Fruit packing houses stack filled trays by hand, all day and at awkward heights. They need a palletizing robot arm with a gripper that takes one tray at a time from a conveyor, carries it level and sets it on a stack.

The tray is plastic, 514 mm square, with a pierced floor. Each corner post is 12 mm thick. Its inner face lies 322 mm from the tray's centre, and it has a 20 mm hole 53 mm above the tray's underside. Stacks stand side by side. The customers' 3D camera (220 x 60 x 100 mm, 1.4 kg) must look down beside the held tray. Other grippers must fit an ISO 9409-1-80-6-M8 flange. Arm and tray must stay up if power or air fails.

The hall is damp, at 0 to 40 °C, and works two shifts. Air at 0.5 to 0.7 MPa and a control cabinet are there.

The maker is a machine builder that cuts, welds, machines and paints. It can buy castings, forgings, mouldings, extrusions, gears and catalogue drives.

| Target | Value |
|---|---|
| Yearly volume | 300 |
| Load at the flange, gripper included | 25 kg |
| Filled tray | up to 6 kg |
| Reach | 1,800 mm |
| Tray's underside, 1.0 to 1.5 m from the swing axis | 400 to 1,400 mm above floor |
| Swing of the arm | at least 270° |
| Turning of the tray | at least 180° |
| Rate | 450 trays/h |
| Tray out of place | up to 3 mm |
| Camera above the held tray's top | at least 700 mm |
| Feet within | 750 x 750 mm |
| Mass without cabinet | up to 500 kg |
| Supply | 220 V, 7,330 W |
| Protection | IP40 |
| Works cost without cabinet | up to EUR 14,000 |

---

**1. What the arm carries at full stretch**

The links are 710 mm (upper arm) and 777 mm (forearm). The shoulder lies 175 mm ahead of the swing axis, and the flange 155 mm ahead of the wrist. With the upper arm 78° forward and the elbow at 170°, reach is 175 + 694 + 777 + 155 = 1,801 mm. A forearm and front rod of 775 mm would stop 1 mm short of the target.

I estimate 33 kg for forearm, wrist and links, and 23 kg for the upper arm. J2 then holds (25 + 33) x 9.81 x 0.694 + 23 x 9.81 x 0.35 = 470 N m. J3 holds about 280 N m.

**2. Keeping the tray level without a wrist motor**

Parallelograms do it. A crank and drive rod move the forearm, and two levelling rods, joined by a triangle at the elbow, keep the wrist upright. Four motors are enough.

- *A serial arm* carries J3's motor and reducer, 26 kg, at the elbow. That adds 26 x 9.81 x 0.694 = 177 N m to J2, over a third more, and the wrist needs a further drive.

**3. Getting from low stack to high stack**

A 660 mm square pedestal, inside the 750 mm allowed and 730 mm high, puts the shoulder 1,170 mm above the floor. At 1.5 m out, the tray's underside then reaches 302 to 1,633 mm. On the floor the same arm would stop at 900 mm.

**4. Drives**

| Axis | Needs | Rated / peak |
|---|---|---|
| J1 | 1,070 N m to reach 175°/s in 0.4 s (140 kg m² x 7.6 rad/s²) | 720 / 2,150 |
| J2 | 470 N m, holding | 850 / 2,550 |
| J3 | 280 N m, holding | 850 / 1,700, capped from 2,550 |
| J4 | 30 N m to reach 300°/s in 0.4 s (25 kg at 0.3 m) | 33 / 62.3 |

J1 to J3 each have the same type of 2.6 kW, 8.3 N m servo motor. At J2 and J3, 8.3 x 121 x 0.85 gives 850 N m, below the reducers' 1,225. J1 gears 89:31 into a hollow 35.75:1 reducer rated at 980 N m, and exceeds its rating only in ramps, for which such reducers allow 2.5 times as much. The reducers' own bearings carry the axes. J4 has a 400 W motor and a 50:1 strain-wave unit; the motor's peak, 3 x 1.27 x 50 = 190 N m, exceeds the unit's 73, so the driver must cap it at 62.3. All four motors have spring-applied brakes.

**5. The drive rod's short lever**

At a 170° elbow the 260 mm crank has a lever of 260 x sin 170° = 45 mm. J3's driver caps its torque at 1,700 N m, but the rod is sized for the full 2,550, in case the cap fails: 2,550 / 0.045 = 57 kN. The rod is 42CrMo4, 24 x 21 mm, and buckles at about 90 kN. Most of this force returns to the shoulder, so a 50 mm foot shaft in a needle bearing ties the crank's hub to the upper arm's.

The elbow shaft is 40 mm. Half the force, 28.5 kN, acts 43 mm from its support: 1,226 N m on 6,280 mm³ is 195 MPa, against a yield of about 650.

**6. Light beyond the shoulder, heavy below it**

Upper arm, forearm and wrist housing are A356-T6. The forearm's 8 kg would be about 21 kg in iron of the same shape. Base and turret are grey iron. Crank and triangle are ductile iron, as they carry rod forces in slender shapes.

All are sand cast. Dies for parts this long would have to be paid for by 300 castings a year, which the cost aim forbids. Sand asks for 1.5° of draft, cores that rest in windows and hatches, and machined seats only where parts meet.

**7. A flat seat on a welded frame**

Welding warps the pedestal. Its 25.4 mm top is therefore machined loose and screwed to leg caps over shims. Two lanes, faced to 24 mm, carry the base.

**8. Holding a tray from inside**

Outside clamps need room between stacks, and suction cups find no closed floor. Four guided cylinders on the diagonals therefore press pins outward into the posts' holes. Bore 16 at 0.5 MPa gives 100 N each.

The 18 mm pins taper to 10 mm, so they find a 20 mm hole up to 5 mm off centre. The jaws draw back 23.65 mm, which frees the 18 mm pins. The tray hangs on the pins and not on friction.

**9. Seeing past the gripper**

A welded frame of 30 mm steel tube holds the camera 500 mm ahead of the flange axis, with its underside 585 mm above the flange. It turns with the tray. This tall frame limits J4 to ±115°, though the bare axis turns ±360°.

**10. Cables and hoses**

The motors' cores and encoder cables loop in the base's bell and rise through J1's 54 mm liner. There, 0.86 m of harness takes 155° of twist each way, 180° a metre. Hose, bus and camera line come in a separate conduit from plugs under the pedestal's top, so they can be changed with the gripper. They pass J4 in one loose turn, which saves a rotary feed-through.

**11. Making**

- Pedestal, camera frame, levelling rods: sawn tube, cut plate and milled eyes, welded, then coated.
- Castings: sand cast, then machined.
- Shafts, pins, caps, spacers: turned; the journals of foot shaft and elbow shaft and the preload spacers ground.
- Gears: hobbed and case hardened.
- Gripper: extruded column, milled arms, laser-cut plates and fingers.
- Bought: motors, reducers, bearings, seals, cylinders, valves, buffers, connectors.

**12. Assembly and service**

1. Weld and coat the frames; shim and screw down the pedestal's top.
2. With the turret upside down, fit the J1 reducer, sleeve and base; turn it over and fit the motor.
3. Join crank and upper arm by the foot shaft. Lower them between the cheeks and push in reducers, adapters and motors.
4. Fit forearm, elbow shaft and triangle; gauge and shim the bearings.
5. Pin on the rods and wrist, lay the motors' harnesses, fill with grease.
6. Bolt the arm to the pedestal, hang the gripper and lay its lines.
7. Before the first run, set the caps on the robot's draw and on J3's and J4's torque, and put up the fence with its gate switch.

The gripper comes off by four screws and three plugs. Grease ports and the encoders' cells are reached from outside.

**13. Check**

| Target | Verdict |
|---|---|
| 300 a year | the processes suit it; hours per robot against the shop's capacity are still to be worked out |
| 25 kg at the flange | missed: holding torques are met, but upper arm and forearm need thicker walls against fatigue |
| 6 kg tray | to be tested: gripper estimated at 18.3 kg with its mounting plate, total 24.3 kg |
| Reach 1,800 mm | met: 1,801 mm |
| Heights 400 to 1,400 mm | met: 302 to 1,633 mm at the worst radius |
| Swing 270° | met: 310° |
| Tray turning 180° | met: 230° |
| 450 trays/h | to be tested; a 90° swing takes 0.9 s of the 8 s |
| 3 mm out of place | met: 5 mm |
| Camera 700 mm above tray | met: 783 mm |
| Feet within 750 mm | met: 660 mm |
| 500 kg | met: 434 kg |
| 220 V, 7,330 W | to be tested; the motors' ratings add up to 8,200 W, so the controller caps the robot's whole draw at 7,330 W, which may slow its ramps |
| IP40; damp hall, 0 to 40 °C, two shifts | IP40 missed: the J1 liner's open 54 mm mouth needs a cover round the cables; the rest to be tested; bearing and reducer life has to be calculated |
| ISO flange | met: six M8 on an 80 mm circle, 50 mm recess |
| Holding without power or air | arm: brakes; tray: hangs on its pins, but the valves must press these outward without current, and the cylinders need check valves, not in the model yet; both to be tested |
| EUR 14,000 | not costed, so a priced parts list is due before release; served by one type of motor for J1 to J3, like shoulder drives, sand castings and stock tube |

Trade-offs I accept, save where a change is named:

- The gripper uses about 73% of the payload.
- The upper arm's estimated ±52 MPa in quick ramps, and the forearm's at J1's peak torque, are close to the 55 MPa that their alloy endures. Ramps under 0.4 s with 25 kg are not for continuous duty. A crack would drop the load, so both need thicker walls, to be worked out and fatigue-tested; J2 and J3 then carry more.
- The forearm's tail lugs would reach an estimated 144 MPa at J3's full 2,550 N m, against a yield of 165. J3's driver therefore caps its torque at 1,700 N m, six times what the axis holds; that brings the lugs to 144 x 1,700 / 2,550 = 96 MPa. This still exceeds the 55 MPa endured, so the lugs must be thickened too, unless daily ramps at full stretch prove to stay under 1,700 x 55 / 96 = 970 N m.
- The end buffers can't absorb a runaway at full speed. Nor is it shown that they hold the drives' peak torque: J2's 2,550 N m at 130 mm puts 20 kN, or 40 MPa, on a 25 mm buffer, which must be checked against its rating or enlarged. The robot therefore runs only inside a fence outside the full circle of arm, tray and camera, with a gate switch that cuts the drives; it costs floor space, which the buyer has yet to grant.

The model that follows doesn't have the thicker walls, the liner's cover and the check valves yet. They must be made before release.

design.py (build123d, millimetres) builds the pieces and their assembly, and ends with product, the parts list, where each made piece names the folder of its shop programs. Its other words: bodies: what moves as one, the first standing still; joins: how the copies of a body hold; joints: a tree, each at 0 in the pose drawn; stops: copies that meet at the end of a range; loops: pins that close a linkage; couples: gears, screws, belts and cables; order: each copy with the way it comes from, and how far; show: about six seconds of the product at work; stands: false if it is held, hung or bolted down; mounted: what a wall, door or bench holds; yearly: how many are made in a year; spec: the ratings, loads, sizes and flows of such a product; drives: what moves each axis; tools: tool points with their payload; unit: two parts of one bought reducer or screw; harnesses: wires and cables with their ends, holds and runs, cut to length. Part 1 of 5:

FILE: design.py
"""Four-axis palletizing robot, 25 kg at 1,800 mm, on its pedestal, with a camera frame and a four-finger tray gripper."""
import math
from bisect import bisect
from collections import namedtuple
from functools import cache

from build123d import *


# A set of like holes: its plane looks out of the metal. Kinds: drill, tap, ream, pin (reamed down to the drill's point), bore (H7, with a lead-in), recess, seat (spot face), sink.
Holes = namedtuple("Holes", "kind plane points d depth through", defaults=[False])
# A flanged pin across a fork, with the cap that closes it: half the fork's width, half the bearings' width, diameters, how far the pin ends inside the fork, and the cap's floor.
Pivot = namedtuple("Pivot", "half grip journal collar flange screws short floor", defaults=[10, 7])


def polar(radius, angle, about=(0, 0)):
    return about[0] + radius * math.cos(math.radians(angle)), about[1] + radius * math.sin(math.radians(angle))


def circle_of(d, count, start=0, about=(0, 0)):
    return [polar(d / 2, start + 360 * k / count, about) for k in range(count)]


def corners_of(length, width, about=(0, 0)):
    return [(about[0] + a * length / 2, about[1] + b * width / 2) for a, b in ((1, 1), (-1, 1), (-1, -1), (1, -1))]


def shifted(points, by):
    return [(x + by[0], y + by[1]) for x, y in points]


def swung(points, angle, about=(0, 0)):
    """Points, with or without a corner radius, turned about the origin and carried to another."""
    return [(*polar(math.hypot(x, y), angle + math.degrees(math.atan2(y, x)), about), *radius) for x, y, *radius in points]


def facing(way, at):
    """A plane that looks along "+Z", "-Y" and so on. Points on it are given by the two other coordinates, in the order x, y, z."""
    normal = Vector(*[float(axis == way[1]) for axis in "XYZ"])
    return Plane(normal * at, x_dir=(0, 1, 0) if way[1] == "X" else (1, 0, 0), z_dir=normal * (1 if way[0] == "+" else -1))


def mouths(holes, lift=0):
    """The place of each hole's mouth, z out of the metal."""
    hand = 1 if sum(holes.plane.y_dir) > 0 else -1
    return [holes.plane.location * Pos(a, b * hand, lift) for a, b in holes.points]


CENTRE = [(0, 0)]
PITCH = {3: 0.5, 4: 0.7, 5: 0.8, 6: 1, 8: 1.25, 10: 1.5, 12: 1.75, 20: 2.5}
DRAFT = 1.5
SLOPE = math.tan(math.radians(DRAFT))
LEAD = 0.5  # lead-in chamfer of seats and shaft ends
PLAY = 0.03  # off the diameter of a pilot or a sliding shaft
TIGHT = 0.04  # on the diameter of a pressed shaft
WIDE_PLAY = 0.08  # off the diameter of a bought unit's pilot, or of one over 100
GLAND = 1.5  # the room that an O-ring of 2 mm cord is squeezed to
FIRM, SNUG, LIGHT = 0.05, 0.03, 0.012  # off the seat of a ring that the fit alone holds (R7), of a roller bearing's cup (N7) and of the drive rod's bearings (K7)
K6, N6 = 0.01, 0.02  # on the journal of a pressed inner ring, and where the fit alone holds a ring or pin
RING_LEAD = (3, 1)  # length and rise of the 18 degree cone by which an O-ring enters a bore, ISO 3601-2
RING_STRETCH = 4  # an O-ring on a pilot is so much smaller than its groove
DIAMOND = (3 / 8, 2 / 3)  # half diagonals of a diamond pin's head, in diameters; such a pin clocks what a pilot or a round dowel locates
EDGE_BREAK = 0.3  # on cut edges that a hand meets; they are drawn sharp
GAUGE_D = 8  # of the pin or key that finds an axis' zero

# ---- Skeleton. The arm points to -x; in a link's own frame x runs along it and z to the near side.
PEDESTAL_H, PEDESTAL_W, PEDESTAL_TURN = 730, 660, 42
J2_AT = (-175, 440)  # from the middle of the mounting face
UPPER_L, FORE_L, CRANK_L = 710, 777, 260
REAR_LINK, REAR_ANGLE = 220, 27.5
FRONT_LINK, FRONT_ANGLE = 190, 131
J4_X, FLANGE_DROP = -155, 125
LEAN, DROOP, TOOL_TURN = 23, 45, 36
REAR_PIN, FRONT_PIN = polar(REAR_LINK, REAR_ANGLE), polar(FRONT_LINK, FRONT_ANGLE)
HORN_AT = polar(REAR_LINK, REAR_ANGLE, J2_AT)
# With every axis at zero the upper arm is upright, the forearm level and the camera straight ahead; all four zero gauges go in together
# The front rod and the crank's beak end J3's way up at 25 degrees, so the rest of its 132 degrees lies below level.
RANGES = {"J1": (-155, 155), "J2": (-78, 30), "J3": (-107, 25), "J4": (-360, 360)}
POSE = {"J1": 90 - PEDESTAL_TURN, "J2": -LEAN, "J3": -DROOP, "J4": TOOL_TURN - 90}
TOOL_SWING = 115  # J4 each way, with the camera frame clear of the forearm
J1_END, J2_REAR_END, ELBOW_SHUT, ELBOW_OPEN = 156, 31, 61, 170  # where the buffers are met

# ---- Pedestal
LEG_W, RAIL_H, PEDESTAL_WALL, TUBE_R = 100, 80, 4, 8
TOP_T, FOOT_T, FOOT_W, LOW_RAIL_Z, TOP_HOLE_D = 25.4, 12.7, 170, 130, 240
SEAT_T, SEAT_LANE = 24, (138, 258)  # two lanes under the base's pads are faced
# The top is never welded. It is screwed to a cap on each leg, over a shim that takes up what the frame has warped
LEG_CAP_T, SEAT_SHIM_T, SEAT_SHIM = 12.7, 1.52, (80, 50)
FRAME_H = PEDESTAL_H - SEAT_T - SEAT_SHIM_T
LEG_L, RAIL_L, LEG_AT = FRAME_H - LEG_CAP_T - FOOT_T, PEDESTAL_W - 2 * LEG_W, (PEDESTAL_W - LEG_W) / 2
LEG_CAP_TAPS = Holes("tap", facing("+Z", LEG_CAP_T), [(-24, 0), (24, 0)], 12, LEG_CAP_T, True)
TOP_BOLTS = Holes("drill", facing("+Z", TOP_T), [bolt for at in corners_of(2 * LEG_AT, 2 * LEG_AT) for bolt in shifted(LEG_CAP_TAPS.points, at)], 13.5, TOP_T, True)
TOP_SINKS = TOP_BOLTS._replace(kind="sink", d=27, depth=13.5, through=False)
CLIP_LUG, CLIP_LUG_T, CLIP_LUG_Z = (60, 36), 9.53, 653  # holds the fixed end of the conduit
CLIP_LUG_TAP = Holes("tap", facing("+Z", CLIP_LUG_T), [(15, 0)], 6, CLIP_LUG_T, True)
ANCHOR_AT, ANCHOR_D = (-52, -52), 18  # for M16 floor anchors

# ---- Base: the connector box points to -y
BASE_W, BASE_CORNER, PAD_W, PAD_H, FOOT_TOP = 500, 35, 105, 16, 34
DRUM_D, BELL_D, DECK_UNDER, DECK_TOP, J1_SEAT = 270, 246, 100, 134, 120
RIB_REACH, RIB_T, RIB_SPREAD, BOX_TOP = 234, 15, 54, 126
BOX_W, BOX_REAR, BOX_CAST_REAR, BOX_WALL = 164, -290, -295, 12
HATCH, HATCH_AT = (122, 68), (0, -240)
STOP_BLOCK, STOP_AT, STOP_KNEE, STOP_TOP, STOP_Y, STOP_Z = (48, 54), (0, -165), 148, 181, -174, 165
STOP_FOOT, STOP_FOOT_AT = (140, 74), (0, -156)  # the block's flanks reach the box's walls and the drum
BUFFER, BEAK_BUFFER, J1_BUFFER = (25, 15, 10), (25, 8, 5), (30, 25, 10)  # diameter, height, stud
BASE_BOLTS = Holes("drill", facing("+Z", FOOT_TOP - 2), corners_of(410, 410), 22, FOOT_TOP - 2, True)
BASE_BOLT_SEATS = Holes("seat", facing("+Z", FOOT_TOP), BASE_BOLTS.points, 40, 2)
BASE_DOWELS = Holes("ream", facing("-Z", 0), [(165, 228), (-165, -228)], 12, 16)
LIFTING_TAPS = Holes("tap", facing("-Z", PAD_H), corners_of(420, 160), 12, FOOT_TOP - PAD_H, True)  # for the eye bolts that the whole arm is lifted by
BELL_COVER_D, BELL_COVER_T = 286, 1.52  # closes the bell; the cables' coil glides on it
BELL_COVER_TAPS = Holes("tap", facing("-Z", PAD_H), circle_of(268, 6), 5, 11)
J1_ZERO_R = 150
BASE_ZERO = Holes("ream", facing("+Z", STOP_TOP), [(0, -J1_ZERO_R)], GAUGE_D, 12)
TOP_TAPS = Holes("tap", facing("+Z", SEAT_T), BASE_BOLTS.points, 20, SEAT_T, True)
TOP_DOWELS = Holes("pin", facing("+Z", SEAT_T), BASE_DOWELS.points, BASE_DOWELS.d, 12)
J1_CARRIER_D, CARRIER_CIRCLE, SLEEVE_D, SLEEVE_BORE, LINER_BORE = 170, 142, 68, 60, 54
BASE_PILOT = Holes("bore", facing("+Z", DECK_TOP), CENTRE, J1_CARRIER_D, DECK_TOP - J1_SEAT)
BASE_BORE = Holes("bore", facing("+Z", J1_SEAT), CENTRE, SLEEVE_D, J1_SEAT - DECK_UNDER, True)
SLEEVE_SEAT = Holes("recess", facing("+Z", J1_SEAT), CENTRE, 80, 5)
CARRIER_BOLTS = Holes("drill", facing("+Z", J1_SEAT), circle_of(CARRIER_CIRCLE, 9, 30), 13.5, J1_SEAT - DECK_UNDER, True)
CARRIER_DOWEL = Holes("ream", facing("+Z", J1_SEAT), [polar(CARRIER_CIRCLE / 2, 210)], 10, 12)
# J1's grease goes in at the turret's dome, down through the reducer, and out at the front of the drum
DRAIN_Z, DRAIN_FACE = 110, 131
DRAIN_RING = Holes("seat", facing("+Z", J1_SEAT), [(0, CARRIER_CIRCLE / 2)], 15, GLAND)
DRAIN_DOWN = Holes("drill", facing("+Z", J1_SEAT), DRAIN_RING.points, 7, J1_SEAT - DRAIN_Z)
DRAIN_OUT = Holes("drill", facing("+Y", DRAIN_FACE), [(0, DRAIN_Z)], 8, DRAIN_FACE - CARRIER_CIRCLE / 2 + 2)
DRAIN_SEAT = Holes("seat", facing("+Y", DRAIN_FACE + 3), DRAIN_OUT.points, 18, 3)
DRAIN_TAP = Holes("tap", DRAIN_OUT.plane, DRAIN_OUT.points, 10, 11)
LID, PLATE, PLATE_Z, SHEET_T, PLATE_T = (156, 90), (156, 108), 72, 1.9, 4.76
LID_TAPS = Holes("tap", facing("+Z", BOX_TOP), corners_of(140, 60, HATCH_AT), 5, 10)
PLATE_TAPS = Holes("tap", facing("-Y", BOX_REAR), corners_of(124, 94, (0, PLATE_Z)), 5, 9)
SOCKET_CUTOUT, SOCKET_SCREWS, SOCKETS_AT = (35, 65), corners_of(32, 83), [(31, 0), (-31, 0)]  # heavy-duty housings of size 10 B, for power and for signals
BRIDGE_AT, BRIDGE_W, BRIDGE_H, BRIDGE_LEG, BRIDGE_FOOT = -176, 108, 18, 24, 52
BRIDGE_LANES, BRIDGE_SLOT = (-18, 18), (8, 3)
BRIDGE_SCREWS = [(-44, -42), (44, -42)]
BRIDGE_TAPS = Holes("tap", facing("+Z", FOOT_TOP), [(x, BRIDGE_AT + y) for x, y in BRIDGE_SCREWS], 5, FOOT_TOP - PAD_H, True)
EARTH_BAR, EARTH_BAR_Y, EARTH_WAYS, LOCK_WASHER = (108, 10, 9), -264, [6.5 * k for k in range(-5, 6)], (5.3, 10, 0.6)
EARTH_TAPS = BRIDGE_TAPS._replace(points=[(-46, EARTH_BAR_Y), (46, EARTH_BAR_Y)])
CELL_D, CELL_L, CELL_PITCH, CELL_PLAY = 14.5, 52, 23, 1.2  # ER14505 with tabs, sleeve and leads
HOLDER, HOLDER_AT, CELL_PAD = (43, 58, 18), (35, 0), (10, 40, 1.2)
HOLDER_SCREWS = [(0, -16), (0, 16)]
BOARD, BOARD_AT, BOARD_SCREWS, STANDOFF_H = (64, 50, 1.6), (-22, 0), corners_of(56, 42), 8
SOCKET_TAPS = Holes("tap", facing("+Z", PLATE_T), [screw for at in SOCKETS_AT for screw in shifted(SOCKET_SCREWS, at)], 4, PLATE_T, True)
STANDOFF_HOLES = Holes("drill", facing("+Z", SHEET_T), shifted(BOARD_SCREWS, BOARD_AT), 4.2, SHEET_T, True)

# ---- Turret, in the frame of the mounting face
FLOOR_D, FLOOR_UNDER, FLOOR_TOP, FLOOR_NOSE, FLOOR_W = 324, 185, 213, -208, 244
DOME_D, DOME_TOP, NECK_D, NECK_TOP = 222, 226, 124, 238  # over the centre gear
CHEEK_IN, CHEEK_OUT, CHEEK_FACE = 88, 113, 116
CHEEK_FRONT = [(-122, 558, 75), (-303, 558, 120), (-303, 335, 60), (-215, 257, 80), (-203, 196, 0)]
NEAR_CHEEK = CHEEK_FRONT + [(16, 196, 0), (-6, 262, 100), (-10, 350, 250), (5, 450, 150), (60, 545, 26), (20, 580, 26), (-40, 534, 60), (-88, 521, 20)]
FAR_CHEEK = CHEEK_FRONT + [(-10, 196, 0), (-24, 280, 80), (-24, 470, 60), (-39, 531, 6), (-66, 548, 6)]
CHEEK_WINDOW = [(-98, 242, 9), (-54, 242, 9), (-54, 327, 9), (-136, 327, 9)]
FRONT_WEB = [(-186, 200, 0), (-196, 264, 70), (-276, 337, 4), (-286, 326, 4), (-211, 259, 70), (-201, 200, 0)]
STOP_HORN_TOP = 412
STOP_HORN, STOP_HORN_IN = [(-296, 342, 0), (-290, STOP_HORN_TOP, 4), (-339, STOP_HORN_TOP, 5), (-336, 372, 30)], 58
CHEEK_PAD, CHEEK_PADS, CHEEK_PAD_TOP = (24, 16), [(J2_AT[0], -96), (J2_AT[0], 96)], 558.5  # what is left of the feet that it is machined on
J2_ZERO_AT, J3_ZERO_AT = (20, 117), (98, 69)  # from J2: at zero a pin in the near cheek's notch enters the upper arm, and one through the far cheek the crank
CHEEK_ZERO = Holes("ream", facing("+Y", CHEEK_OUT), shifted([J3_ZERO_AT], J2_AT), GAUGE_D, CHEEK_OUT - CHEEK_IN, True)
J2_LUG, J2_LUG_D = [(146, 28), (130, -7)], 35  # a rib across the upper arm's far side; its ends meet the buffers
REAR_SEAT, STOP_LANE = (J2_LUG[1][0], -22 - BUFFER[1]), 72
REAR_HORN = swung([(115, REAR_SEAT[1], 2), (115, -80, 4), (145, -66, 4), (145, REAR_SEAT[1], 2)], 90 - J2_REAR_END, J2_AT)
J1_LUG_SPAN, J1_LUG_TIP, J1_STOP_FACE = (157, 202), 152, STOP_BLOCK[0] / 2 + J1_BUFFER[1]
J1_LUG = [(-r, side * (r * math.sin(math.radians(J1_END)) - J1_STOP_FACE) / math.cos(math.radians(J1_END)), 4)
          for side in (1, -1) for r in J1_LUG_SPAN[::-side]]  # its ends lie flat on the buffers
GEAR_MODULE, PINION_TEETH, GEAR_TEETH, BACKLASH, J1_MOTOR_ANGLE = 2, 31, 89, 0.1, 65
J1_MOTOR_AT = polar(GEAR_MODULE * (PINION_TEETH + GEAR_TEETH) / 2, J1_MOTOR_ANGLE)
COLUMN_D, J1_MOTOR_Z, MOTOR_PAD, MOTOR_PAD_T, PINION_ROOM_D, PINION_ROOM_Z = 100, 325, 132, 20, 74, 193
MOTOR_W, MOTOR_PILOT, MOTOR_CIRCLE, MOTOR_FLANGE_T, MOTOR_SHAFT, MOTOR_SHAFT_L = 130, 110, 145, 14, 22, 55  # 130 mm servo flange
MOTOR_L, ENCODER_D, ENCODER_END, POWER_SOCKET, ENCODER_SOCKET = 187, 92, 222, (78, 16, 150), (66, -16, 205)
KEY, KEY_Z, KEYWAY_TO, KEYWAY_DEEP = (6, 6, 20), -19, 13.8, 23  # DIN 6885
J1_CASE_D, J1_CASE_CIRCLE, J1_CASE_SEAT = 250, 233, 172  # hollow RV reducer of the 100C size, 72 high
GEAR_ROOM = Holes("bore", facing("-Z", FLOOR_UNDER), CENTRE, 199, 29)
CENTRE_BEARING, SLEEVE_SEAL = (80, 100, 10), (SLEEVE_D, 85, 8)  # a 6816, pressed on the gear's shaft; the teeth's load stands still on its outer ring, which slides into its seat
CENTRE_SEAT = Holes("bore", facing("-Z", FLOOR_UNDER + GEAR_ROOM.depth), CENTRE, CENTRE_BEARING[1], CENTRE_BEARING[2])
CENTRE_RELIEF = Holes("recess", facing("-Z", 224), CENTRE, 93, 2)
SEAL_SEAT = Holes("bore", facing("-Z", DOME_TOP), CENTRE, SLEEVE_SEAL[1], NECK_TOP - DOME_TOP, True)
J1_CASE_TAPS = Holes("tap", facing("-Z", FLOOR_UNDER), circle_of(J1_CASE_CIRCLE, 24, J1_MOTOR_ANGLE + 7.5)[1:-1], 8, 19)
J1_MOTOR_PILOT = Holes("bore", facing("+Z", J1_MOTOR_Z), [J1_MOTOR_AT], MOTOR_PILOT, 5 + GLAND)
J1_MOTOR_TAPS = Holes("tap", facing("+Z", J1_MOTOR_Z), circle_of(MOTOR_CIRCLE, 4, 45, J1_MOTOR_AT), 8, MOTOR_PAD_T, True)
J1_GREASE = Holes("tap", facing("+Z", DOME_TOP), [polar(79, -42), polar(79, 180)], 10, 12, True)
TURRET_ZERO = Holes("ream", facing("-Z", FLOOR_UNDER), [(J1_ZERO_R, 0)], GAUGE_D, FLOOR_TOP - FLOOR_UNDER, True)
TURRET_LIFTING = Holes("tap", TURRET_ZERO.plane, [polar(142, 25), (-138, 45), polar(142, -50)], 12, TURRET_ZERO.depth, True)
BEAK_SEAT, BEAK_TILT, BEAK_RAMP = (61.5, 0, 230), 34, (44, 44)  # a ramp in the neck, square to the beak's path
BEAK_STOP = Holes("tap", Plane(Pos(BEAK_SEAT) * Rot(0, BEAK_TILT, 0)), CENTRE, 6, 6.5)
J2_STOP = Holes("tap", facing("+Z", STOP_HORN_TOP), [(-323, STOP_LANE)], 6, 12)
REAR_STOP = Holes("tap", Plane(Pos(J2_AT[0], STOP_LANE, J2_AT[1]) * Rot(0, J2_REAR_END - 90, 0) * Pos(REAR_SEAT[0], 0, REAR_SEAT[1])), CENTRE, 6, 12)
GEAR_Z, GEAR_W, PINION_Z, PINION_W, PINION_HUB_D = 197, 15, 196, 17, 39
PINION_BEARING, PINION_BEARING_Z = (40, 80, 18), 219  # a 6208 just over the teeth takes their load; its outer ring floats
COLUMN_SEAT = Holes("bore", facing("+Z", J1_MOTOR_Z - J1_MOTOR_PILOT.depth), [J1_MOTOR_AT], PINION_BEARING[1], J1_MOTOR_Z - J1_MOTOR_PILOT.depth - PINION_BEARING_Z + 2)
GEAR_BOLTS = Holes("drill", facing("+Z", GEAR_W), circle_of(112, 6), 6.6, GEAR_W, True)
GEAR_BOLT_SEATS = Holes("seat", facing("+Z", GEAR_W), GEAR_BOLTS.points, 11, 7)
PINION_L, PINION_SEAT = J1_MOTOR_Z - 7 - PINION_Z, J1_MOTOR_Z - MOTOR_SHAFT_L - PINION_Z

# ---- Shoulder drives: z from the arm's middle plane outward. RV reducer of the 125 size
RV_FLANGE_D, RV_PILOT_D, RV_OUTPUT_D, RV_FACE, RV_FLANGE_TOP, RV_BACK, RV_SCREW_SEAT = 222, 184, 140, 80, 131, 156, 146
RV_RATIO, J1_RV_RATIO, J4_RATIO = 121, 35.75, 50
RV_CASE_SCREWS, RV_OUTPUT_SCREWS = circle_of(202, 12), circle_of(112, 9)
HUB_FACE, ADAPTER_RIM, ADAPTER_ROOF, ADAPTER_FACE, ADAPTER_BOSS_D = 84, 160, 160, 177, 180
INPUT_SEAL = (40, 55, 8)
ADAPTER_BOLTS = Holes("drill", facing("+Z", ADAPTER_RIM), RV_CASE_SCREWS, 9, ADAPTER_RIM - RV_FLANGE_TOP, True)
ADAPTER_TAPS = Holes("tap", facing("+Z", ADAPTER_FACE), circle_of(MOTOR_CIRCLE, 4, 45), 8, 18)
ADAPTER_GREASE = Holes("tap", facing("+Z", ADAPTER_FACE), circle_of(152, 2, 90), 10, ADAPTER_FACE - 143, True)
CHEEK_BORES = [Holes("bore", facing(way, s * CHEEK_FACE), [J2_AT], RV_PILOT_D, CHEEK_FACE - CHEEK_IN, True) for way, s in (("-Y", -1), ("+Y", 1))]
CHEEK_TAPS = [Holes("tap", bore.plane, [(J2_AT[0] + x, J2_AT[1] + y) for x, y in RV_CASE_SCREWS], 8, 19) for bore in CHEEK_BORES]
CHEEK_TIES = [Holes("tap", facing("-Y", -CHEEK_OUT), [(-52, 381), (-24, 385)], 5, CHEEK_OUT - CHEEK_IN, True),
              Holes("tap", facing("+Y", CHEEK_OUT), [(-45, 365)], 5, CHEEK_OUT - CHEEK_IN, True)]
CHEEK_CLIPS = [ties._replace(points=[at], d=6) for ties, at in zip(CHEEK_TIES, ((-22, 282), (-52, 474)))]

# ---- Pivots and rods
EYE_BEARING, FOOT_BEARING, ELBOW_BEARING, WRIST_BEARING = (20, 42, 16), (50, 72, 23), (40, 68, 19), (30, 55, 17)
DRIVE_BEARING, DRIVE_GROOVE = (25, 47, 30), (45.2, 1.8)  # NNF 5005, with two grooves for circlips DIN 471
FORK_SEAL, ELBOW_SEAL, WRIST_SEAL = (48, 62, 7), (48, 68, 7), (38, 55, 7)
DRIVE_PIVOT = Pivot(30, DRIVE_BEARING[2] / 2, DRIVE_BEARING[0], 30, 52, circle_of(42, 4, 45), 3, 5)
TAIL_PIVOT = DRIVE_PIVOT._replace(half=40)  # its lugs are aluminium
TIE_PIVOT = Pivot(57, 8, 20, 25, 47, circle_of(36, 4, 45))
WRIST_PIVOT = Pivot(57, 28, 30, 38, 58, circle_of(49, 6, 30))
PIN_FLANGE_T, CAP_GAP = 6, 0.5
STUB_D, REAR_ROD_Z = 25, 131
EYE_D, EYE_W, EYE_SHANK, EYE_BLEND, EYE_ROUND, ROD_D, ROD_WALL = 56, 24, 75, 20, 2, 16, 3
EYE_SEAT = Holes("bore", facing("+Z", EYE_W / 2), CENTRE, EYE_BEARING[1], (EYE_W + EYE_BEARING[2]) / 2)
EYE_MOUTH = Holes("recess", facing("+Z", -EYE_BEARING[2] / 2), CENTRE, 37, (EYE_W - EYE_BEARING[2]) / 2, True)
EYE_SOCKET = Holes("seat", facing("+X", EYE_SHANK), CENTRE, ROD_D + 0.5, 25)  # a welding jig sets the distance between the eyes
CIRCLIP_GROOVE = (44.5, 1.85)  # DIN 472, 42
ROD_START = EYE_SHANK - EYE_SOCKET.depth
# The drive rod is one piece. At full stretch its lever is 45 mm: J3's uncapped peak torque would put 57 kN in it, it buckles at 89 kN, and its bearings stand 65 kN
DRIVE_EYE_D, DRIVE_LUG_D, DRIVE_ROD_W, DRIVE_ROD_T, DRIVE_BLEND, DRIVE_ROUND = 62, 68, 24, 21, 40, 4
DRIVE_SEATS = Holes("bore", facing("+Z", DRIVE_ROD_T / 2), [(0, 0), (UPPER_L, 0)], DRIVE_BEARING[1] - LIGHT, DRIVE_ROD_T, True)


def pivot_holes(pivot, at):
    """The bore through both lugs, the flange's screws, and the far lead-in."""
    return [Holes("bore", facing("+Z", pivot.half), [at], pivot.collar, 2 * pivot.half, True),
            Holes("tap", facing("+Z", pivot.half), [(at[0] + x, at[1] + y) for x, y in pivot.screws], 4, 7.5),
            Holes("bore", facing("-Z", -pivot.half), [at], pivot.collar, 2 * LEAD)]


def both_sides(kind, half, *sizes):
    return [Holes(kind, facing("+Z", half), *sizes), Holes(kind, facing("-Z", -half), *sizes)]


HORN_BORE = Holes("bore", facing("-Y", -CHEEK_FACE), [HORN_AT], STUB_D, CHEEK_FACE - CHEEK_IN, True)
HUB_PILOTS = both_sides("bore", HUB_FACE, CENTRE, RV_OUTPUT_D, HUB_FACE - RV_FACE)
HUB_GROOVE = (130, 135.5)  # its O-ring holds the grease that creeps along the through-bolts
HUB_TAPS = both_sides("tap", RV_FACE, RV_OUTPUT_SCREWS, 12, 37)
HUB_DOWELS = both_sides("ream", RV_FACE, [(-RV_OUTPUT_SCREWS[0][0], 0)], CARRIER_DOWEL.d, 18)

# ---- Upper arm: rows of x, back, front, far side, near side
UPPER_ROWS = [(0, -82, 82, 18, 78), (50, -79, 86, 18, 78), (85, -70, 86, 16, 78), (130, -54, 82, -8, 75), (170, -42, 79, -44, 59), (210, -37, 77, -56, 56),
              (350, -25, 73, -56, 56), (450, -25, 70, -61, 61), (490, -26, 69, -64, 64), (600, -32, 60, -79, 79), (660, -35, 53, -81, 81), (710, -40, 42, -81, 81)]
UPPER_ROOM = [(165, -7, 68, -15, 48), (210, -18, 68, -46, 47), (350, -16, 65, -47, 47), (400, -9, 63, -48, 48), (450, 7, 62, -50, 50), (520, 17, 59, -42, 42), (640, 30, 48, -36, 36)]
UPPER_FOOT_ROOM = [(84, -40, 68, 31, 66), (130, -10, 70, 20, 63), (172, -6, 66, -17, 47)]  # back and far wall are thick where the arm steps across
J2_LUG_BLEND, RELIEF_BLEND = 10, 5  # at the rib's root and in the drive rod's relief
HUB_POCKET_D, HUB_POCKET_FLOOR = 86, 54
UPPER_PARTING, UPPER_HUB_D, UPPER_HUB_IN, ELBOW_BOSS_D, FORK_GAP, ROD_RELIEF = 30, 178, 15, 98, 43, -26
FORK_SLOT = [(385, -60, 0), (790, -60, 0), (790, 95, 0), (585, 95, 0), (570, 14, 20), (445, -2, 60), (385, -30, 0)]
TAIL_POCKET_AT, TAIL_POCKET_D, TAIL_POCKET_HALF = polar(CRANK_L, -ELBOW_OPEN, (UPPER_L, 0)), 64, 53  # takes the tail pin's flanges and screws at full stretch
UPPER_WINDOWS, UPPER_WINDOW_D = [(196 + 73 * k, 28) for k in range(4)], 34
UPPER_HATCH, UPPER_HATCH_AT = (78, 38, 18), (189, 27)  # round-ended cable way in the back
UPPER_TRIM, UPPER_TRIM_AT, UPPER_TRIM_TILT = (76.5, *UPPER_HATCH[1:], 8), (189.5, -40.9), 9
FORK_WEB_X, FORK_WAY, FORK_WAY_AT = 556, (26, 52, 12.5), (39, 0)  # a web shuts the box at the fork's root, but for the cables' way
TIE_BAR_AT, TIE_BAR_Z, TIE_BAR_T, TIE_BAR_EYE = (UPPER_WINDOWS[2][0], 66), UPPER_PARTING - 10, 9, (34, 36)  # a bow cast on the front wall, behind a window
FOOT_SEAT = Holes("bore", facing("-Z", UPPER_HUB_IN), CENTRE, FOOT_BEARING[1] - FIRM, FOOT_BEARING[2] + 1)
FOOT_RELIEF = Holes("recess", facing("-Z", UPPER_HUB_IN + FOOT_SEAT.depth), CENTRE, 66, 3)
ELBOW_SEATS = both_sides("bore", HUB_FACE, [(UPPER_L, 0)], ELBOW_BEARING[1] - SNUG, 28)
FORK_SEAL_SEATS = both_sides("bore", HUB_FACE - 28, [(UPPER_L, 0)], FORK_SEAL[1], HUB_FACE - 28 - FORK_GAP, True)
UPPER_TIES = Holes("tap", facing("-Y", -50), [(130, 25), (130, 44)], 5, 10)
UPPER_EARTH = UPPER_TIES._replace(points=[(130, 63)])
UPPER_TIE_SEATS = Holes("seat", facing("-Y", -60), UPPER_TIES.points + UPPER_EARTH.points, 18, 10)
GUIDE_TAP, GUIDE = Holes("tap", facing("-Y", -29), [(270, 36)], 6, 13, True), (42, 18, 6)  # eye bolt for a further hose: free shank, eye, wire
GUIDE_SEAT = Holes("seat", facing("-Y", -35), GUIDE_TAP.points, 18, 6)
UPPER_ZERO = Holes("ream", facing("+Z", 78), swung([J2_ZERO_AT], -90), GAUGE_D, 11)
ELBOW_NIPPLES = [Holes("tap", facing("+X", UPPER_L + r), [(0, z)], 6, 7) for r, z in ((48, 73.5), (46.5, -73.5))]
ELBOW_GREASE_WAYS = [nipple._replace(kind="drill", d=3, depth=15, through=True) for nipple in ELBOW_NIPPLES]
ELBOW_STOP = Holes("tap", facing("-Y", -24), [(527, -52)], 6, 12)
ELBOW_STOP_SEAT = Holes("seat", facing("-Y", -30), ELBOW_STOP.points, 28, 6)

# ---- Crank
CRANK_HUB_D, CRANK_IN, CRANK_WEB_OUT, CRANK_FORK_OUT, EYE_GAP = 160, -16, 14, 28, 17
CRANK_WEB = [(0, -72, 0), (150, -88, 300), (275, -75, 100), (320, -82, 5), (288, -30, 5), (150, -22, 60), (95, 6, 80), (0, 66, 0)]
CRANK_PLAN = [(-10, -62), (68, -62), (164, CRANK_IN - 1), (340, CRANK_IN - 1), (340, 30), (165, 30), (88, CRANK_IN), (-10, CRANK_IN)]
CRANK_FORK = [(165, -60, 12), (288, -60, 12), (291, 16, 28), (254, 36, 28), (165, -18, 12)]
CRANK_SLOT = [(163, -26, 0), (222, -26, 10), (238, -37, 10), (320, -37, 0), (320, 60, 0), (163, 60, 0)]
CRANK_PIN_HOLES = pivot_holes(DRIVE_PIVOT, (CRANK_L, 0))
CRANK_BORE = Holes("bore", facing("+Z", CRANK_IN), CENTRE, 120, 14)  # centres the foot shaft's flange
FOOT_FACE, FOOT_FLANGE_T = CRANK_IN - CRANK_BORE.depth, 15
FOOT_TAPS = Holes("tap", facing("+Z", FOOT_FACE), circle_of(100, 9, 20), 8, 16)
FOOT_BOLTS = Holes("drill", facing("+Z", FOOT_FACE + FOOT_FLANGE_T), FOOT_TAPS.points, 9, FOOT_FLANGE_T, True)
FOOT_BOLT_SEATS = Holes("seat", FOOT_BOLTS.plane, FOOT_TAPS.points, 15, 8)
# An ear's buffer meets the upper arm's rib as the elbow shuts. With the arm on its front buffer it ends J3's way down as well
EAR_OUT, EAR_SEAT = -50, (J2_LUG[1][0], -23 - BUFFER[1])
CRANK_EAR = swung([(40, EAR_SEAT[1], 0), (40, -112, 10), (75, -112, 30), (146, -60, 12), (146, EAR_SEAT[1], 4)], ELBOW_SHUT)
EAR_STOP = Holes("tap", Plane(Rot(0, 0, ELBOW_SHUT) * Pos(*EAR_SEAT, CRANK_IN) * Rot(-90 - DRAFT, 0, 0) * Pos(0, (CRANK_IN - EAR_OUT) / 2)), CENTRE, 6, 12)
CRANK_ZERO = Holes("ream", facing("-Z", EAR_OUT), [J3_ZERO_AT], GAUGE_D, 12)

# ---- Forearm: rows of x, top, underside, far side, near side
FORE_ROWS = [(x, top, under, -half, half) for x, top, under, half in (
    (-260, -31, 30, 37), (-200, -33, 26, 37), (-145, -43, 26, 37), (-60, -57, 32, 37), (0, -63, 39, 37), (100, -65, 41, 37),
    (170, -63, 39, 37), (250, -63, 38, 37), (390, -55, 39, 36), (540, -44, 42, 35), (650, -43, 43, 34), (775, -37, 39, 33))]
FORE_WALL, FORE_HUB, FORE_HUB_D, NOSE_HALF, NOSE_BOSS_D = 7, 40, 92, 36, 82
FORE_ROOM = [(x, a + FORE_WALL, b - FORE_WALL, c + FORE_WALL, d - FORE_WALL) for x, a, b, c, d in FORE_ROWS[1:-1] + [(728, -39, 41, -33, 33)]]
TAIL_SLOT = [(-315, -55, 0), (-223, -55, 0), (-223, 5, 20), (-207, 55, 0), (-315, 55, 0)]
# The box is open on one face only at any place. The cables enter by a round-ended hatch in a thickened floor
FORE_HATCH, FORE_HATCH_AT, FORE_RIM_T = (172, 44, 21), (90, 39.5), 14
FORE_RIM = [(0, 50), (0, FORE_HATCH_AT[1] - FORE_RIM_T), (200, FORE_HATCH_AT[1] - FORE_RIM_T, 40), (300, 50)]
NOSE_HATCH_AT, NOSE_HATCH_D = (700, 0), 40  # round, and beyond the windows, as the tool twists the hanging forearm
EYE_DISH = [(110, -85, 0), (345, -85, 0), (170, -38, 40)]  # a closed hollow in the top, for the front rod's eye when the forearm is fully raised
PIN_DISH_D, PIN_DISH_AT = 120, (176, -117)  # a scallop across the top lets that eye's pin pass while the beak squeezes its buffer
WRIST_DISH_D, WRIST_DISH_AT = 80, (598, -76)  # a closed hollow for the rod's other eye, when the forearm hangs and the ear squeezes its buffer
FORE_WINDOWS = [((226, -20), 38), ((660, 0), 30)]
FORE_FAR_WINDOW, TAIL_WINDOW = ((622, 0), 30), ((-85, -11), 24)
ELBOW_PEG, ELBOW_PEG_SIZE, ELBOW_PEG_END = (-192, -17), (44, 24), -64
HUB_CONE_Z, SHIM = 13, (ELBOW_BEARING[0], 50, 0.5)  # the forearm turns on the elbow shaft on two tapered bearings, back to back
FORE_HUB_SEATS = both_sides("bore", FORE_HUB, CENTRE, ELBOW_BEARING[1] - SNUG, FORE_HUB - HUB_CONE_Z)
ELBOW_BORE = Holes("recess", facing("+Z", HUB_CONE_Z), CENTRE, 61, 2 * HUB_CONE_Z, True)
HUB_PORT = Holes("tap", facing("-Y", -63), [(0, -8)], 6, 10)  # through a rib in the far half
HUB_GREASE_WAY = HUB_PORT._replace(kind="drill", d=4, depth=34, through=True)
NOSE_SEATS = both_sides("bore", NOSE_HALF, [(FORE_L, 0)], WRIST_BEARING[1] - SNUG, 25)
NOSE_BORE = Holes("recess", facing("+Z", NOSE_HALF), [(FORE_L, 0)], 48, 2 * NOSE_HALF, True)
TAIL_PIN_HOLES = pivot_holes(TAIL_PIVOT, (-CRANK_L, 0))
FORE_TIES = [Holes("tap", facing("+Z", z), [at], 5, 9, True) for at, z in (((303, -13), 36), ((540, 2), 34), ((622, 8), 33.5))]
FORE_INNER_TIE = Holes("tap", facing("+Z", -30.5), [(226, -14)], 5, 7, True)
FORE_EARTH = Holes("tap", facing("+Z", -27.5), [FORE_WINDOWS[1][0]], 5, 7, True)
FORE_TIE_SEATS = [Holes("seat", tie.plane.offset(2), tie.points, 18, 2) for tie in FORE_TIES + [FORE_INNER_TIE, FORE_EARTH]]
NOSE_NIPPLE = Holes("tap", facing("+X", FORE_L + NOSE_BOSS_D / 2), CENTRE, 6, 7)
NOSE_GREASE_WAY = NOSE_NIPPLE._replace(kind="drill", d=3, depth=20, through=True)

# ---- Elbow triangle: two frames that close in toward the front pin
TRIANGLE_FRAMES = [([(-22, 6, 0), (14, -7, 0), (203, 92, 8), (203, 114, 8), (40, 150, 500), (-130, 157, 8), (-138, 140, 8)], [(-4, 14, 10), (168, 101, 6), (38, 129, 500), (-102, 135, 8)]),
                   ([(-22, 6, 0), (14, -8, 0), (150, 92, 20), (222, 79, 6), (226, 95, 6), (-128, 160, 8), (-138, 140, 8)], [(-4, 14, 10), (116, 99, 8), (-104, 139, 8)])]
TRIANGLE_OUTSIDE = [(-70, 106, 0), (56, 106, 40), (162, 54, 20), (230, 54, 0)]  # across the rear link, half width
TRIANGLE_INSIDE = [(-90, 90, 0), (52, 90, 40), (156, 42, 20), (250, 42, 0)]
TRIANGLE_HUB_D, TRIANGLE_IN, TRIANGLE_FACE, TIE_BOSS_D, STUB_BOSS_D = 94, 90, 113, 50, 54
# The elbow shaft is the bridge between the frames: both are keyed on it, and its locknut clamps them square against the bearings' stack
TRIANGLE_BOSS_D, TRIANGLE_BOSS_Z, ELBOW_STACK = 54, 87, 109
TRIANGLE_SEATS = both_sides("bore", TRIANGLE_FACE, CENTRE, 68, TRIANGLE_FACE - ELBOW_STACK)
TRIANGLE_BORES = both_sides("bore", ELBOW_STACK, CENTRE, ELBOW_BEARING[0], ELBOW_STACK - TRIANGLE_BOSS_Z, True)
ELBOW_KEY, ELBOW_KEY_Z, ELBOW_KEY_FLOOR, ELBOW_KEYWAY_TO = (8, 7, 18), 97, 16, 23.3  # DIN 6885 A
TRIANGLE_TAPS = both_sides("tap", TRIANGLE_FACE, circle_of(80, 6, 30), 5, 11)
TRIANGLE_STUB = Holes("bore", facing("+Z", CHEEK_FACE), [REAR_PIN], STUB_D, CHEEK_FACE - TRIANGLE_IN, True)
FRONT_PIN_HOLES = pivot_holes(TIE_PIVOT, FRONT_PIN)
ELBOW_CONE_Z = HUB_FACE - ELBOW_SEATS[0].depth
ELBOW_NUT, ELBOW_THREAD = (58, 9), 1.5  # KM8, M40 x 1.5
ELBOW_CAP_D, ELBOW_CAP_T = 92, 11
ELBOW_CAP_BOLTS = Holes("drill", facing("+Z", ELBOW_CAP_T), TRIANGLE_TAPS[0].points, 5.5, ELBOW_CAP_T, True)
ELBOW_CAP_SEATS = Holes("seat", facing("+Z", ELBOW_CAP_T), ELBOW_CAP_BOLTS.points, 9.5, 4)

# ---- Wrist housing: origin on the pivot, y up
WRIST_PLATE = [(-170, -92, 0), (-88, -92, 80), (-28, -72, 100), (62, -12, 38), (-8, 58, 100), (-112, 178, 24), (-152, 158, 24), (-178, 32, 200), (-202, -36, 8), (-170, -50, 0)]
WRIST_WINDOW = [(-126, -32, 12), (-84, -32, 25), (-48, -6, 25), (-40, 42, 25), (-72, 82, 14), (-129, 62, 12)]
WRIST_IN, WRIST_OUT, WRIST_NOSE_D, WRIST_UNDER, WRIST_NOSE_TOP = 40, 53, 114, -93, -22
WRIST_FLOOR = [(-120, WRIST_UNDER, 0), (-76, WRIST_UNDER, 0), (-76, -79, 4), (-120, -79, 0)]
# Size 20 cup-type strain wave unit: flange 93, body 72, spigot 56; from the output face 28 and 38 to the flange's faces, 45.5 overall
J4_CASE_D, J4_BODY_D, J4_SPIGOT, J4_OUTPUT_D, J4_OUTPUT_PILOT, J4_OUTPUT_Y = 93, 72, (56, 3), 54, 14, -92
J4_CASE_Y, J4_ADAPTER_Y, J4_HUB_Y = [J4_OUTPUT_Y + length for length in (28, 38, 45.5)]
J4_FLANGE_D, J4_PILOT_D, J4_SEAT, J4_MOTOR_Y = 98, 80, -39, -32  # the adapter
J4_SCREWS, J4_CASE_SCREWS, J4_MOTOR_SCREWS, J4_OUTPUT_SCREWS = circle_of(88, 8, 45 / 4), circle_of(82, 8, -45 / 4), circle_of(70, 4, 45), circle_of(32, 8, 22.5)
J4_MOTOR_PILOT, J4_SHAFT, J4_SHAFT_L = 50, 14, 30  # 60 mm servo flange
# An O-ring on the unit's flange and a lip seal on the motor's shaft shut in its food-grade grease, which goes in at the front and out at the back
J4_SEAL, J4_GROOVE, J4_ROOF, J4_PORT_Y = (J4_SHAFT, 24, 7), (62, 67.5), -44, -46.5
J4_PORTS = [Holes("tap", facing(way, s * J4_FLANGE_D / 2), [(0, J4_PORT_Y)], 6, 10) for way, s in (("-X", -1), ("+X", 1))]
J4_GREASE_WAYS = [port._replace(kind="drill", d=3, depth=25, through=True) for port in J4_PORTS]
J4_PORT_WAYS = [port._replace(kind="drill", plane=Plane(Pos(J4_X, 0, 0) * Rot(-90, 0, 0) * mouths(port, 8)[0]), points=CENTRE, d=d, depth=9, through=True) for port, d in zip(J4_PORTS, (14, 10))]
J4_SOCKETS = [(38, 0, 60), (38, 0, 90)]
J4_ROOM = Holes("recess", facing("-Y", WRIST_UNDER), [(J4_X, 0)], J4_FLANGE_D + 1, J4_SEAT - WRIST_UNDER)
J4_BORE = Holes("bore", facing("-Y", J4_SEAT), [(J4_X, 0)], J4_PILOT_D, 8)
J4_THROAT = Holes("recess", facing("-Y", J4_SEAT + J4_BORE.depth), [(J4_X, 0)], J4_PILOT_D - 1, WRIST_NOSE_TOP - J4_SEAT - J4_BORE.depth, True)
J4_TAPS = Holes("tap", facing("-Y", J4_SEAT), [(J4_X + x, -y) for x, y in J4_SCREWS], 4, 11)
WRIST_CLIP = Holes("tap", facing("+Z", WRIST_OUT), [(-42, -55)], 6, WRIST_OUT - WRIST_IN, True)
WRIST_TIE = Holes("tap", facing("-Z", -WRIST_OUT), [(-22, 44)], 5, WRIST_OUT - WRIST_IN, True)
J4_NOTCH_R, J4_NOTCH_DEEP = 50, 6  # a key lies in the notches of wrist and flange when the camera points straight ahead
WRIST_PIN_HOLES = pivot_holes(WRIST_PIVOT, (0, 0))
J4_ADAPTER_BOLTS = Holes("drill", facing("-Z", J4_ADAPTER_Y), J4_SCREWS, 4.5, J4_SEAT - J4_ADAPTER_Y, True)
J4_ADAPTER_SEATS = Holes("seat", J4_ADAPTER_BOLTS.plane, J4_SCREWS, 7.5, 4.5)
J4_CASE_TAPS = Holes("tap", J4_ADAPTER_BOLTS.plane, J4_CASE_SCREWS, 5, 11.3)
J4_ADAPTER_TAPS = Holes("tap", facing("+Z", J4_MOTOR_Y), J4_MOTOR_SCREWS, 5, 8)
FLANGE_D, FLANGE_T, FLANGE_RECESS, FLANGE_CIRCLE = 100, 30, 50, 80  # ISO 9409-1-80-6-M8; the tool's lines wind on its rim
FLANGE_H, FLANGE_NECK_D = FLANGE_DROP + J4_OUTPUT_Y, 53
FLANGE_TAPS = Holes("tap", facing("-Z", 0), circle_of(FLANGE_CIRCLE, 6), 8, 15)
FLANGE_DOWEL = Holes("ream", facing("-Z", 0), [(0, -FLANGE_CIRCLE / 2)], 8, 10)
OUTPUT_DOWEL = Holes("ream", facing("+Z", FLANGE_H), [(0, 21)], 5, 6)
FLANGE_BOLTS = Holes("drill", facing("-Z", 6), J4_OUTPUT_SCREWS, 6.6, FLANGE_H - 6, True)
FLANGE_BOLT_SEATS = Holes("seat", facing("-Z", 6), J4_OUTPUT_SCREWS, 11, 9)

# ---- Gripper: origin on the tool flange, the camera toward +y
TUBE, TUBE_WALL, MAST_WALL, SILL_WALL, TUBE_CORNER = 30, 1.2, 1.5, 2, 3
MOUNT_T, DECK_W, DECK_T, DECK_HOLE_D = 7.94, 316, 2.66, 104
MOUNT = [(95, 65, 8), (-95, 65, 8), (-95, -65, 8), (-30, -65, 8), (-30, -134, 8), (0, -134, 8), (0, -65, 8), (95, -65, 8)]
FRAME_Z, DECK_Z = -MOUNT_T - TUBE / 2, -MOUNT_T - TUBE - DECK_T
MAST_X, MAST_Y, MAST_TOP, STRUT_X, BOOM_Y, WAIST_Z, BACK_Y, BACK_L = 80, 225, 715, 235, 500, 315, -143, 260
BOOM_Z, WAIST_Y = MAST_TOP - TUBE / 2, MAST_Y + TUBE
STRUT_LEAN = math.degrees(math.atan2(BOOM_Y - MAST_Y, BOOM_Z - FRAME_Z))
STRUT_L = round(math.hypot(BOOM_Y - MAST_Y, BOOM_Z - FRAME_Z)) + 40
STAY_L = (WAIST_Z - FRAME_Z) * math.tan(math.radians(STRUT_LEAN)) - TUBE / 2 / math.cos(math.radians(STRUT_LEAN)) - 1.5 * TUBE
SILL_L, CROSSBAR_L, WAIST_L = MAST_Y - BACK_Y - TUBE, 2 * STRUT_X - TUBE, 2 * STRUT_X + TUBE
MAST_L, MAST_TIE_L, BOOM_L = MAST_TOP + MOUNT_T, 2 * MAST_X - TUBE, BOOM_Y - MAST_Y - TUBE
CAMERA, CAMERA_X, CAMERA_SCREWS = (220, 60, 100), -100, (-70, 70)
CAMERA_BOLTS = Holes("drill", facing("-Z", -TUBE / 2), [(CAMERA_X + x, 0) for x in CAMERA_SCREWS], 6.6, TUBE_WALL, True)
CAMERA_ACCESS = Holes("drill", facing("+Z", TUBE / 2), CAMERA_BOLTS.points, 11, TUBE_WALL, True)  # the screws bear on the lower wall
MOUNT_PILOT = Holes("bore", facing("+Z", MOUNT_T), CENTRE, FLANGE_RECESS - 4, MOUNT_T, True)
MOUNT_DOWEL = Holes("ream", facing("+Z", MOUNT_T), FLANGE_DOWEL.points, 8, MOUNT_T, True)
MOUNT_CLIP = Holes("tap", facing("+Z", MOUNT_T), [(-15, -124)], 6, MOUNT_T, True)
# The mounting plate stays on the flange. The gripper comes off it whole, by four screws from above and three plugs
FRAME_BOLTS = Holes("drill", facing("+Z", MOUNT_T), corners_of(2 * MAST_X, 104), 6.6, MOUNT_T, True)
FRAME_SINKS = FRAME_BOLTS._replace(kind="sink", d=13.5, depth=6.75, through=False)
FRAME_DOWELS = Holes("ream", facing("+Z", MOUNT_T), [(MAST_X, 20), (-MAST_X, 20)], 5, MOUNT_T, True)
SILL_Y, SILL_SPACER = (MAST_Y + BACK_Y) / 2, (6.4, 12, TUBE - SILL_WALL)
SILL_WAYS = Holes("drill", facing("+Z", TUBE / 2), [(y - SILL_Y, 0) for _, y in FRAME_BOLTS.points[1:3]], 12.5, SILL_WALL, True)

SILL_BOLTS = SILL_WAYS._replace(plane=facing("-Z", -TUBE / 2), d=7)
SILL_DOWEL = SILL_WAYS._replace(points=[(FRAME_DOWELS.points[0][1] - SILL_Y, 0)], d=5.1)
FRAME_NUTS = Holes("drill", facing("-Z", 0), FRAME_BOLTS.points, 8.7, DECK_T, True)
GUSSET_T = 1.9  # on both sides of each knee; the origin is its inside corner
GUSSET = [(-70, -22, 4), (-1, -22, 2), (-1, 1, 1), (22, 1, 2), (22, 70, 4), (5, 70, 4), (-70, -5, 4)]
HEAD_W, HEAD_T, POST_W, POST_L, POST_BORE = 124, 9.53, 80, 136, 56
DECK_NUTS = Holes("drill", facing("+Z", DECK_T), corners_of(100, 100), 8.7, DECK_T, True)  # for M6 clinch nuts
VALVE, VALVE_FOOT, VALVE_X, VALVE_SLOT, VALVE_SCREWS = (90, 38, 24), 18, 118, (22, 67), (-40, 40)
VALVE_NUTS = Holes("drill", facing("-Z", 0), corners_of(2 * VALVE_X, 2 * VALVE_SCREWS[1]), 5.4, DECK_T, True)  # for M4 clinch nuts
POST_TOP, JAW_Z = DECK_Z - HEAD_T, -150
POST_TAPS = Holes("tap", facing("+Z", 0), corners_of(56, 56), 8, 18)
HEAD_BOLTS = Holes("drill", facing("+Z", HEAD_T), circle_of(math.hypot(56, 56), 4), 9, HEAD_T, True)
HEAD_CORNERS = Holes("drill", facing("+Z", HEAD_T), DECK_NUTS.points, 6.6, HEAD_T, True)
HEAD_SINKS = Holes("sink", facing("+Z", HEAD_T), HEAD_BOLTS.points, 18, 9)
ARM_L, ARM_T, ARM_ROOT_SCREWS, ARM_END_SCREWS = 140, 20, (56, 72), (-26, 26)  # load and grip both press the root's lower end on the column
JAW_ARM = [(0, -35, 0), (10, -35, 0), (10, -13, 8), (ARM_L - 10, -13, 8), (ARM_L - 10, -32, 0), (ARM_L, -32, 0), (ARM_L, 32, 0), (ARM_L - 10, 32, 0),
           (ARM_L - 10, 13, 8), (52, 13, 10), (10, 46, 8), (10, 80, 0), (0, 80, 0)]
ARM_ROOT_BOLTS = Holes("drill", facing("-X", 0), [(y, 0) for y in ARM_ROOT_SCREWS], 6.6, 10, True)
ARM_END_BOLTS = Holes("drill", facing("+X", ARM_L), [(y, 0) for y in ARM_END_SCREWS], 5.5, 10, True)
ARM_DRIVER_WAYS = [Holes("drill", facing("-X", 0), [(y, 0)], 9, depth, True) for y, depth in zip(ARM_END_SCREWS, (11, 43))]
ARM_DOWELS = [Holes("pin", facing("-X", 0), [(-8, 0), (38, 0)], 5, 6), Holes("pin", facing("+X", ARM_L), [(-8, 0), (8, 0)], 5, 6)]
POST_SIDE_TAPS = [Holes("tap", facing(way, s * POST_W / 2), [(0, JAW_Z - POST_TOP + y) for y in ARM_ROOT_SCREWS], 6, 13, True)
                  for way, s in (("+X", 1), ("+Y", 1), ("-X", -1), ("-Y", -1))]
POST_DOWELS = [taps._replace(kind="pin", points=shifted([(0, y) for y, _ in ARM_DOWELS[0].points], (0, JAW_Z - POST_TOP)), d=5, depth=7, through=False) for taps in POST_SIDE_TAPS]
CYLINDER, STROKE, SLIDE_SHUT, SLIDE_SCREWS, CYLINDER_PORTS = (95, 64, 33), 25, 112, (-12, 12), (40, 85)  # guided cylinder, bore 16
FINGER_W, FINGER_T, FINGER_TOP, JAW_PIN_Y, JAW_PIN, JAW_CONE = 25, 6.35, 30, -72, (18, 18), (10, 6)
FINGER_BOLTS = [(0, y) for y in (*SLIDE_SCREWS, JAW_PIN_Y)]
TRAY_W, TRAY_POST, TRAY_POST_AT, TRAY_UNDER, TRAY_RIM, TRAY_TOP, TRAY_HOLE_D = 514, (12, 70), 322, -276, -252, -198, 20
# The fingers press on the tray's posts just short of the stroke's end. A sideways load goes into the jaws that lie along it; the pins across it have play
SLIDE_FACE = TRAY_POST_AT - FINGER_T - ARM_L - POST_W / 2
JAW_TRAVEL = round(SLIDE_FACE - SLIDE_SHUT, 2)
TIE_MOUNT, CLIP_W, CLIP_T, CLIP_FOOT = (16, 7), 15, 2, 2.4
CLIP_SIZES = {"Conduit clip": 21, "Harness clip": 24, "Tool clip": 12}
POWER_PLUG, ENCODER_PLUG = (27, 26, 52), (21, 20, 42)  # angled: diameter, height of the corner, length of the tail
SOCKET_H, HOOD, HOOD_EXIT = 29, (43, 73, 57), (0, -58, 36)


# ---- Sections of the turned pieces: diameter, z, and the chamfer at that corner; outside upward, then inside downward
def pin_section(p):
    end, top = p.short - p.half, p.half + PIN_FLANGE_T
    return [(0, end), (p.journal, end, 1), (p.journal, p.grip), (p.collar - PLAY, p.grip, LEAD), (p.collar - PLAY, p.half), (p.flange, p.half, LEAD), (p.flange, top, 1), (0, top)]


def cap_seat(p):
    """Where the end screw bears; the cap's floor stands a millimetre off the pin."""
    return p.half - p.short + 1 + p.floor


def cap_section(p):
    under, floor = p.half + CAP_GAP, cap_seat(p) - p.floor
    top = under + PIN_FLANGE_T
    return [(p.journal + PLAY, p.grip, LEAD), (p.collar - PLAY, p.grip, LEAD), (p.collar - PLAY, under), (p.flange, under, LEAD), (p.flange, top, 1),
            (15, top), (15, cap_seat(p)), (9, cap_seat(p)), (9, floor), (p.journal + PLAY, floor)]


def ring_section(bore, d, z0, z1):
    return [(bore, z0, LEAD), (d, z0, LEAD), (d, z1, LEAD), (bore, z1, LEAD)]


def spacer_section(shaft, d, room, half):
    """Between two cones; its collar keeps it near the axis until the shaft is in."""
    return [(shaft + 0.1, -half, LEAD), (d, -half, LEAD), (d, -4), (room - 2, -4, LEAD), (room - 2, 4, LEAD), (d, 4), (d, half, LEAD), (shaft + 0.1, half, LEAD)]


def pin_tap(end):
    return Holes("tap", facing("-Z", end), CENTRE, 8, 17)


SLEEVE_Z, SLEEVE_TOP, SLEEVE_RING_D = J1_SEAT - SLEEVE_SEAT.depth, NECK_TOP + 2, 74
SLEEVE = [(SLEEVE_BORE, DECK_UNDER, 2), (SLEEVE_D - PLAY, DECK_UNDER, LEAD), (SLEEVE_D - PLAY, SLEEVE_Z), (79, SLEEVE_Z, LEAD), (79, J1_SEAT - GLAND),
          (SLEEVE_RING_D, J1_SEAT - GLAND), (SLEEVE_RING_D, J1_SEAT), (SLEEVE_D, J1_SEAT), (SLEEVE_D, SLEEVE_TOP, 1), (SLEEVE_BORE, SLEEVE_TOP, 2)]
LINER = [(LINER_BORE, DECK_UNDER - 5, 1.5), (SLEEVE_BORE + 0.1, DECK_UNDER - 5, LEAD), (SLEEVE_BORE + 0.1, SLEEVE_TOP), (SLEEVE_D, SLEEVE_TOP, LEAD),
         (SLEEVE_D, SLEEVE_TOP + 3, LEAD), (LINER_BORE, SLEEVE_TOP + 3, 2.5)]
PINION_D, GEAR_D = GEAR_MODULE * (PINION_TEETH + 2), GEAR_MODULE * (GEAR_TEETH + 2)
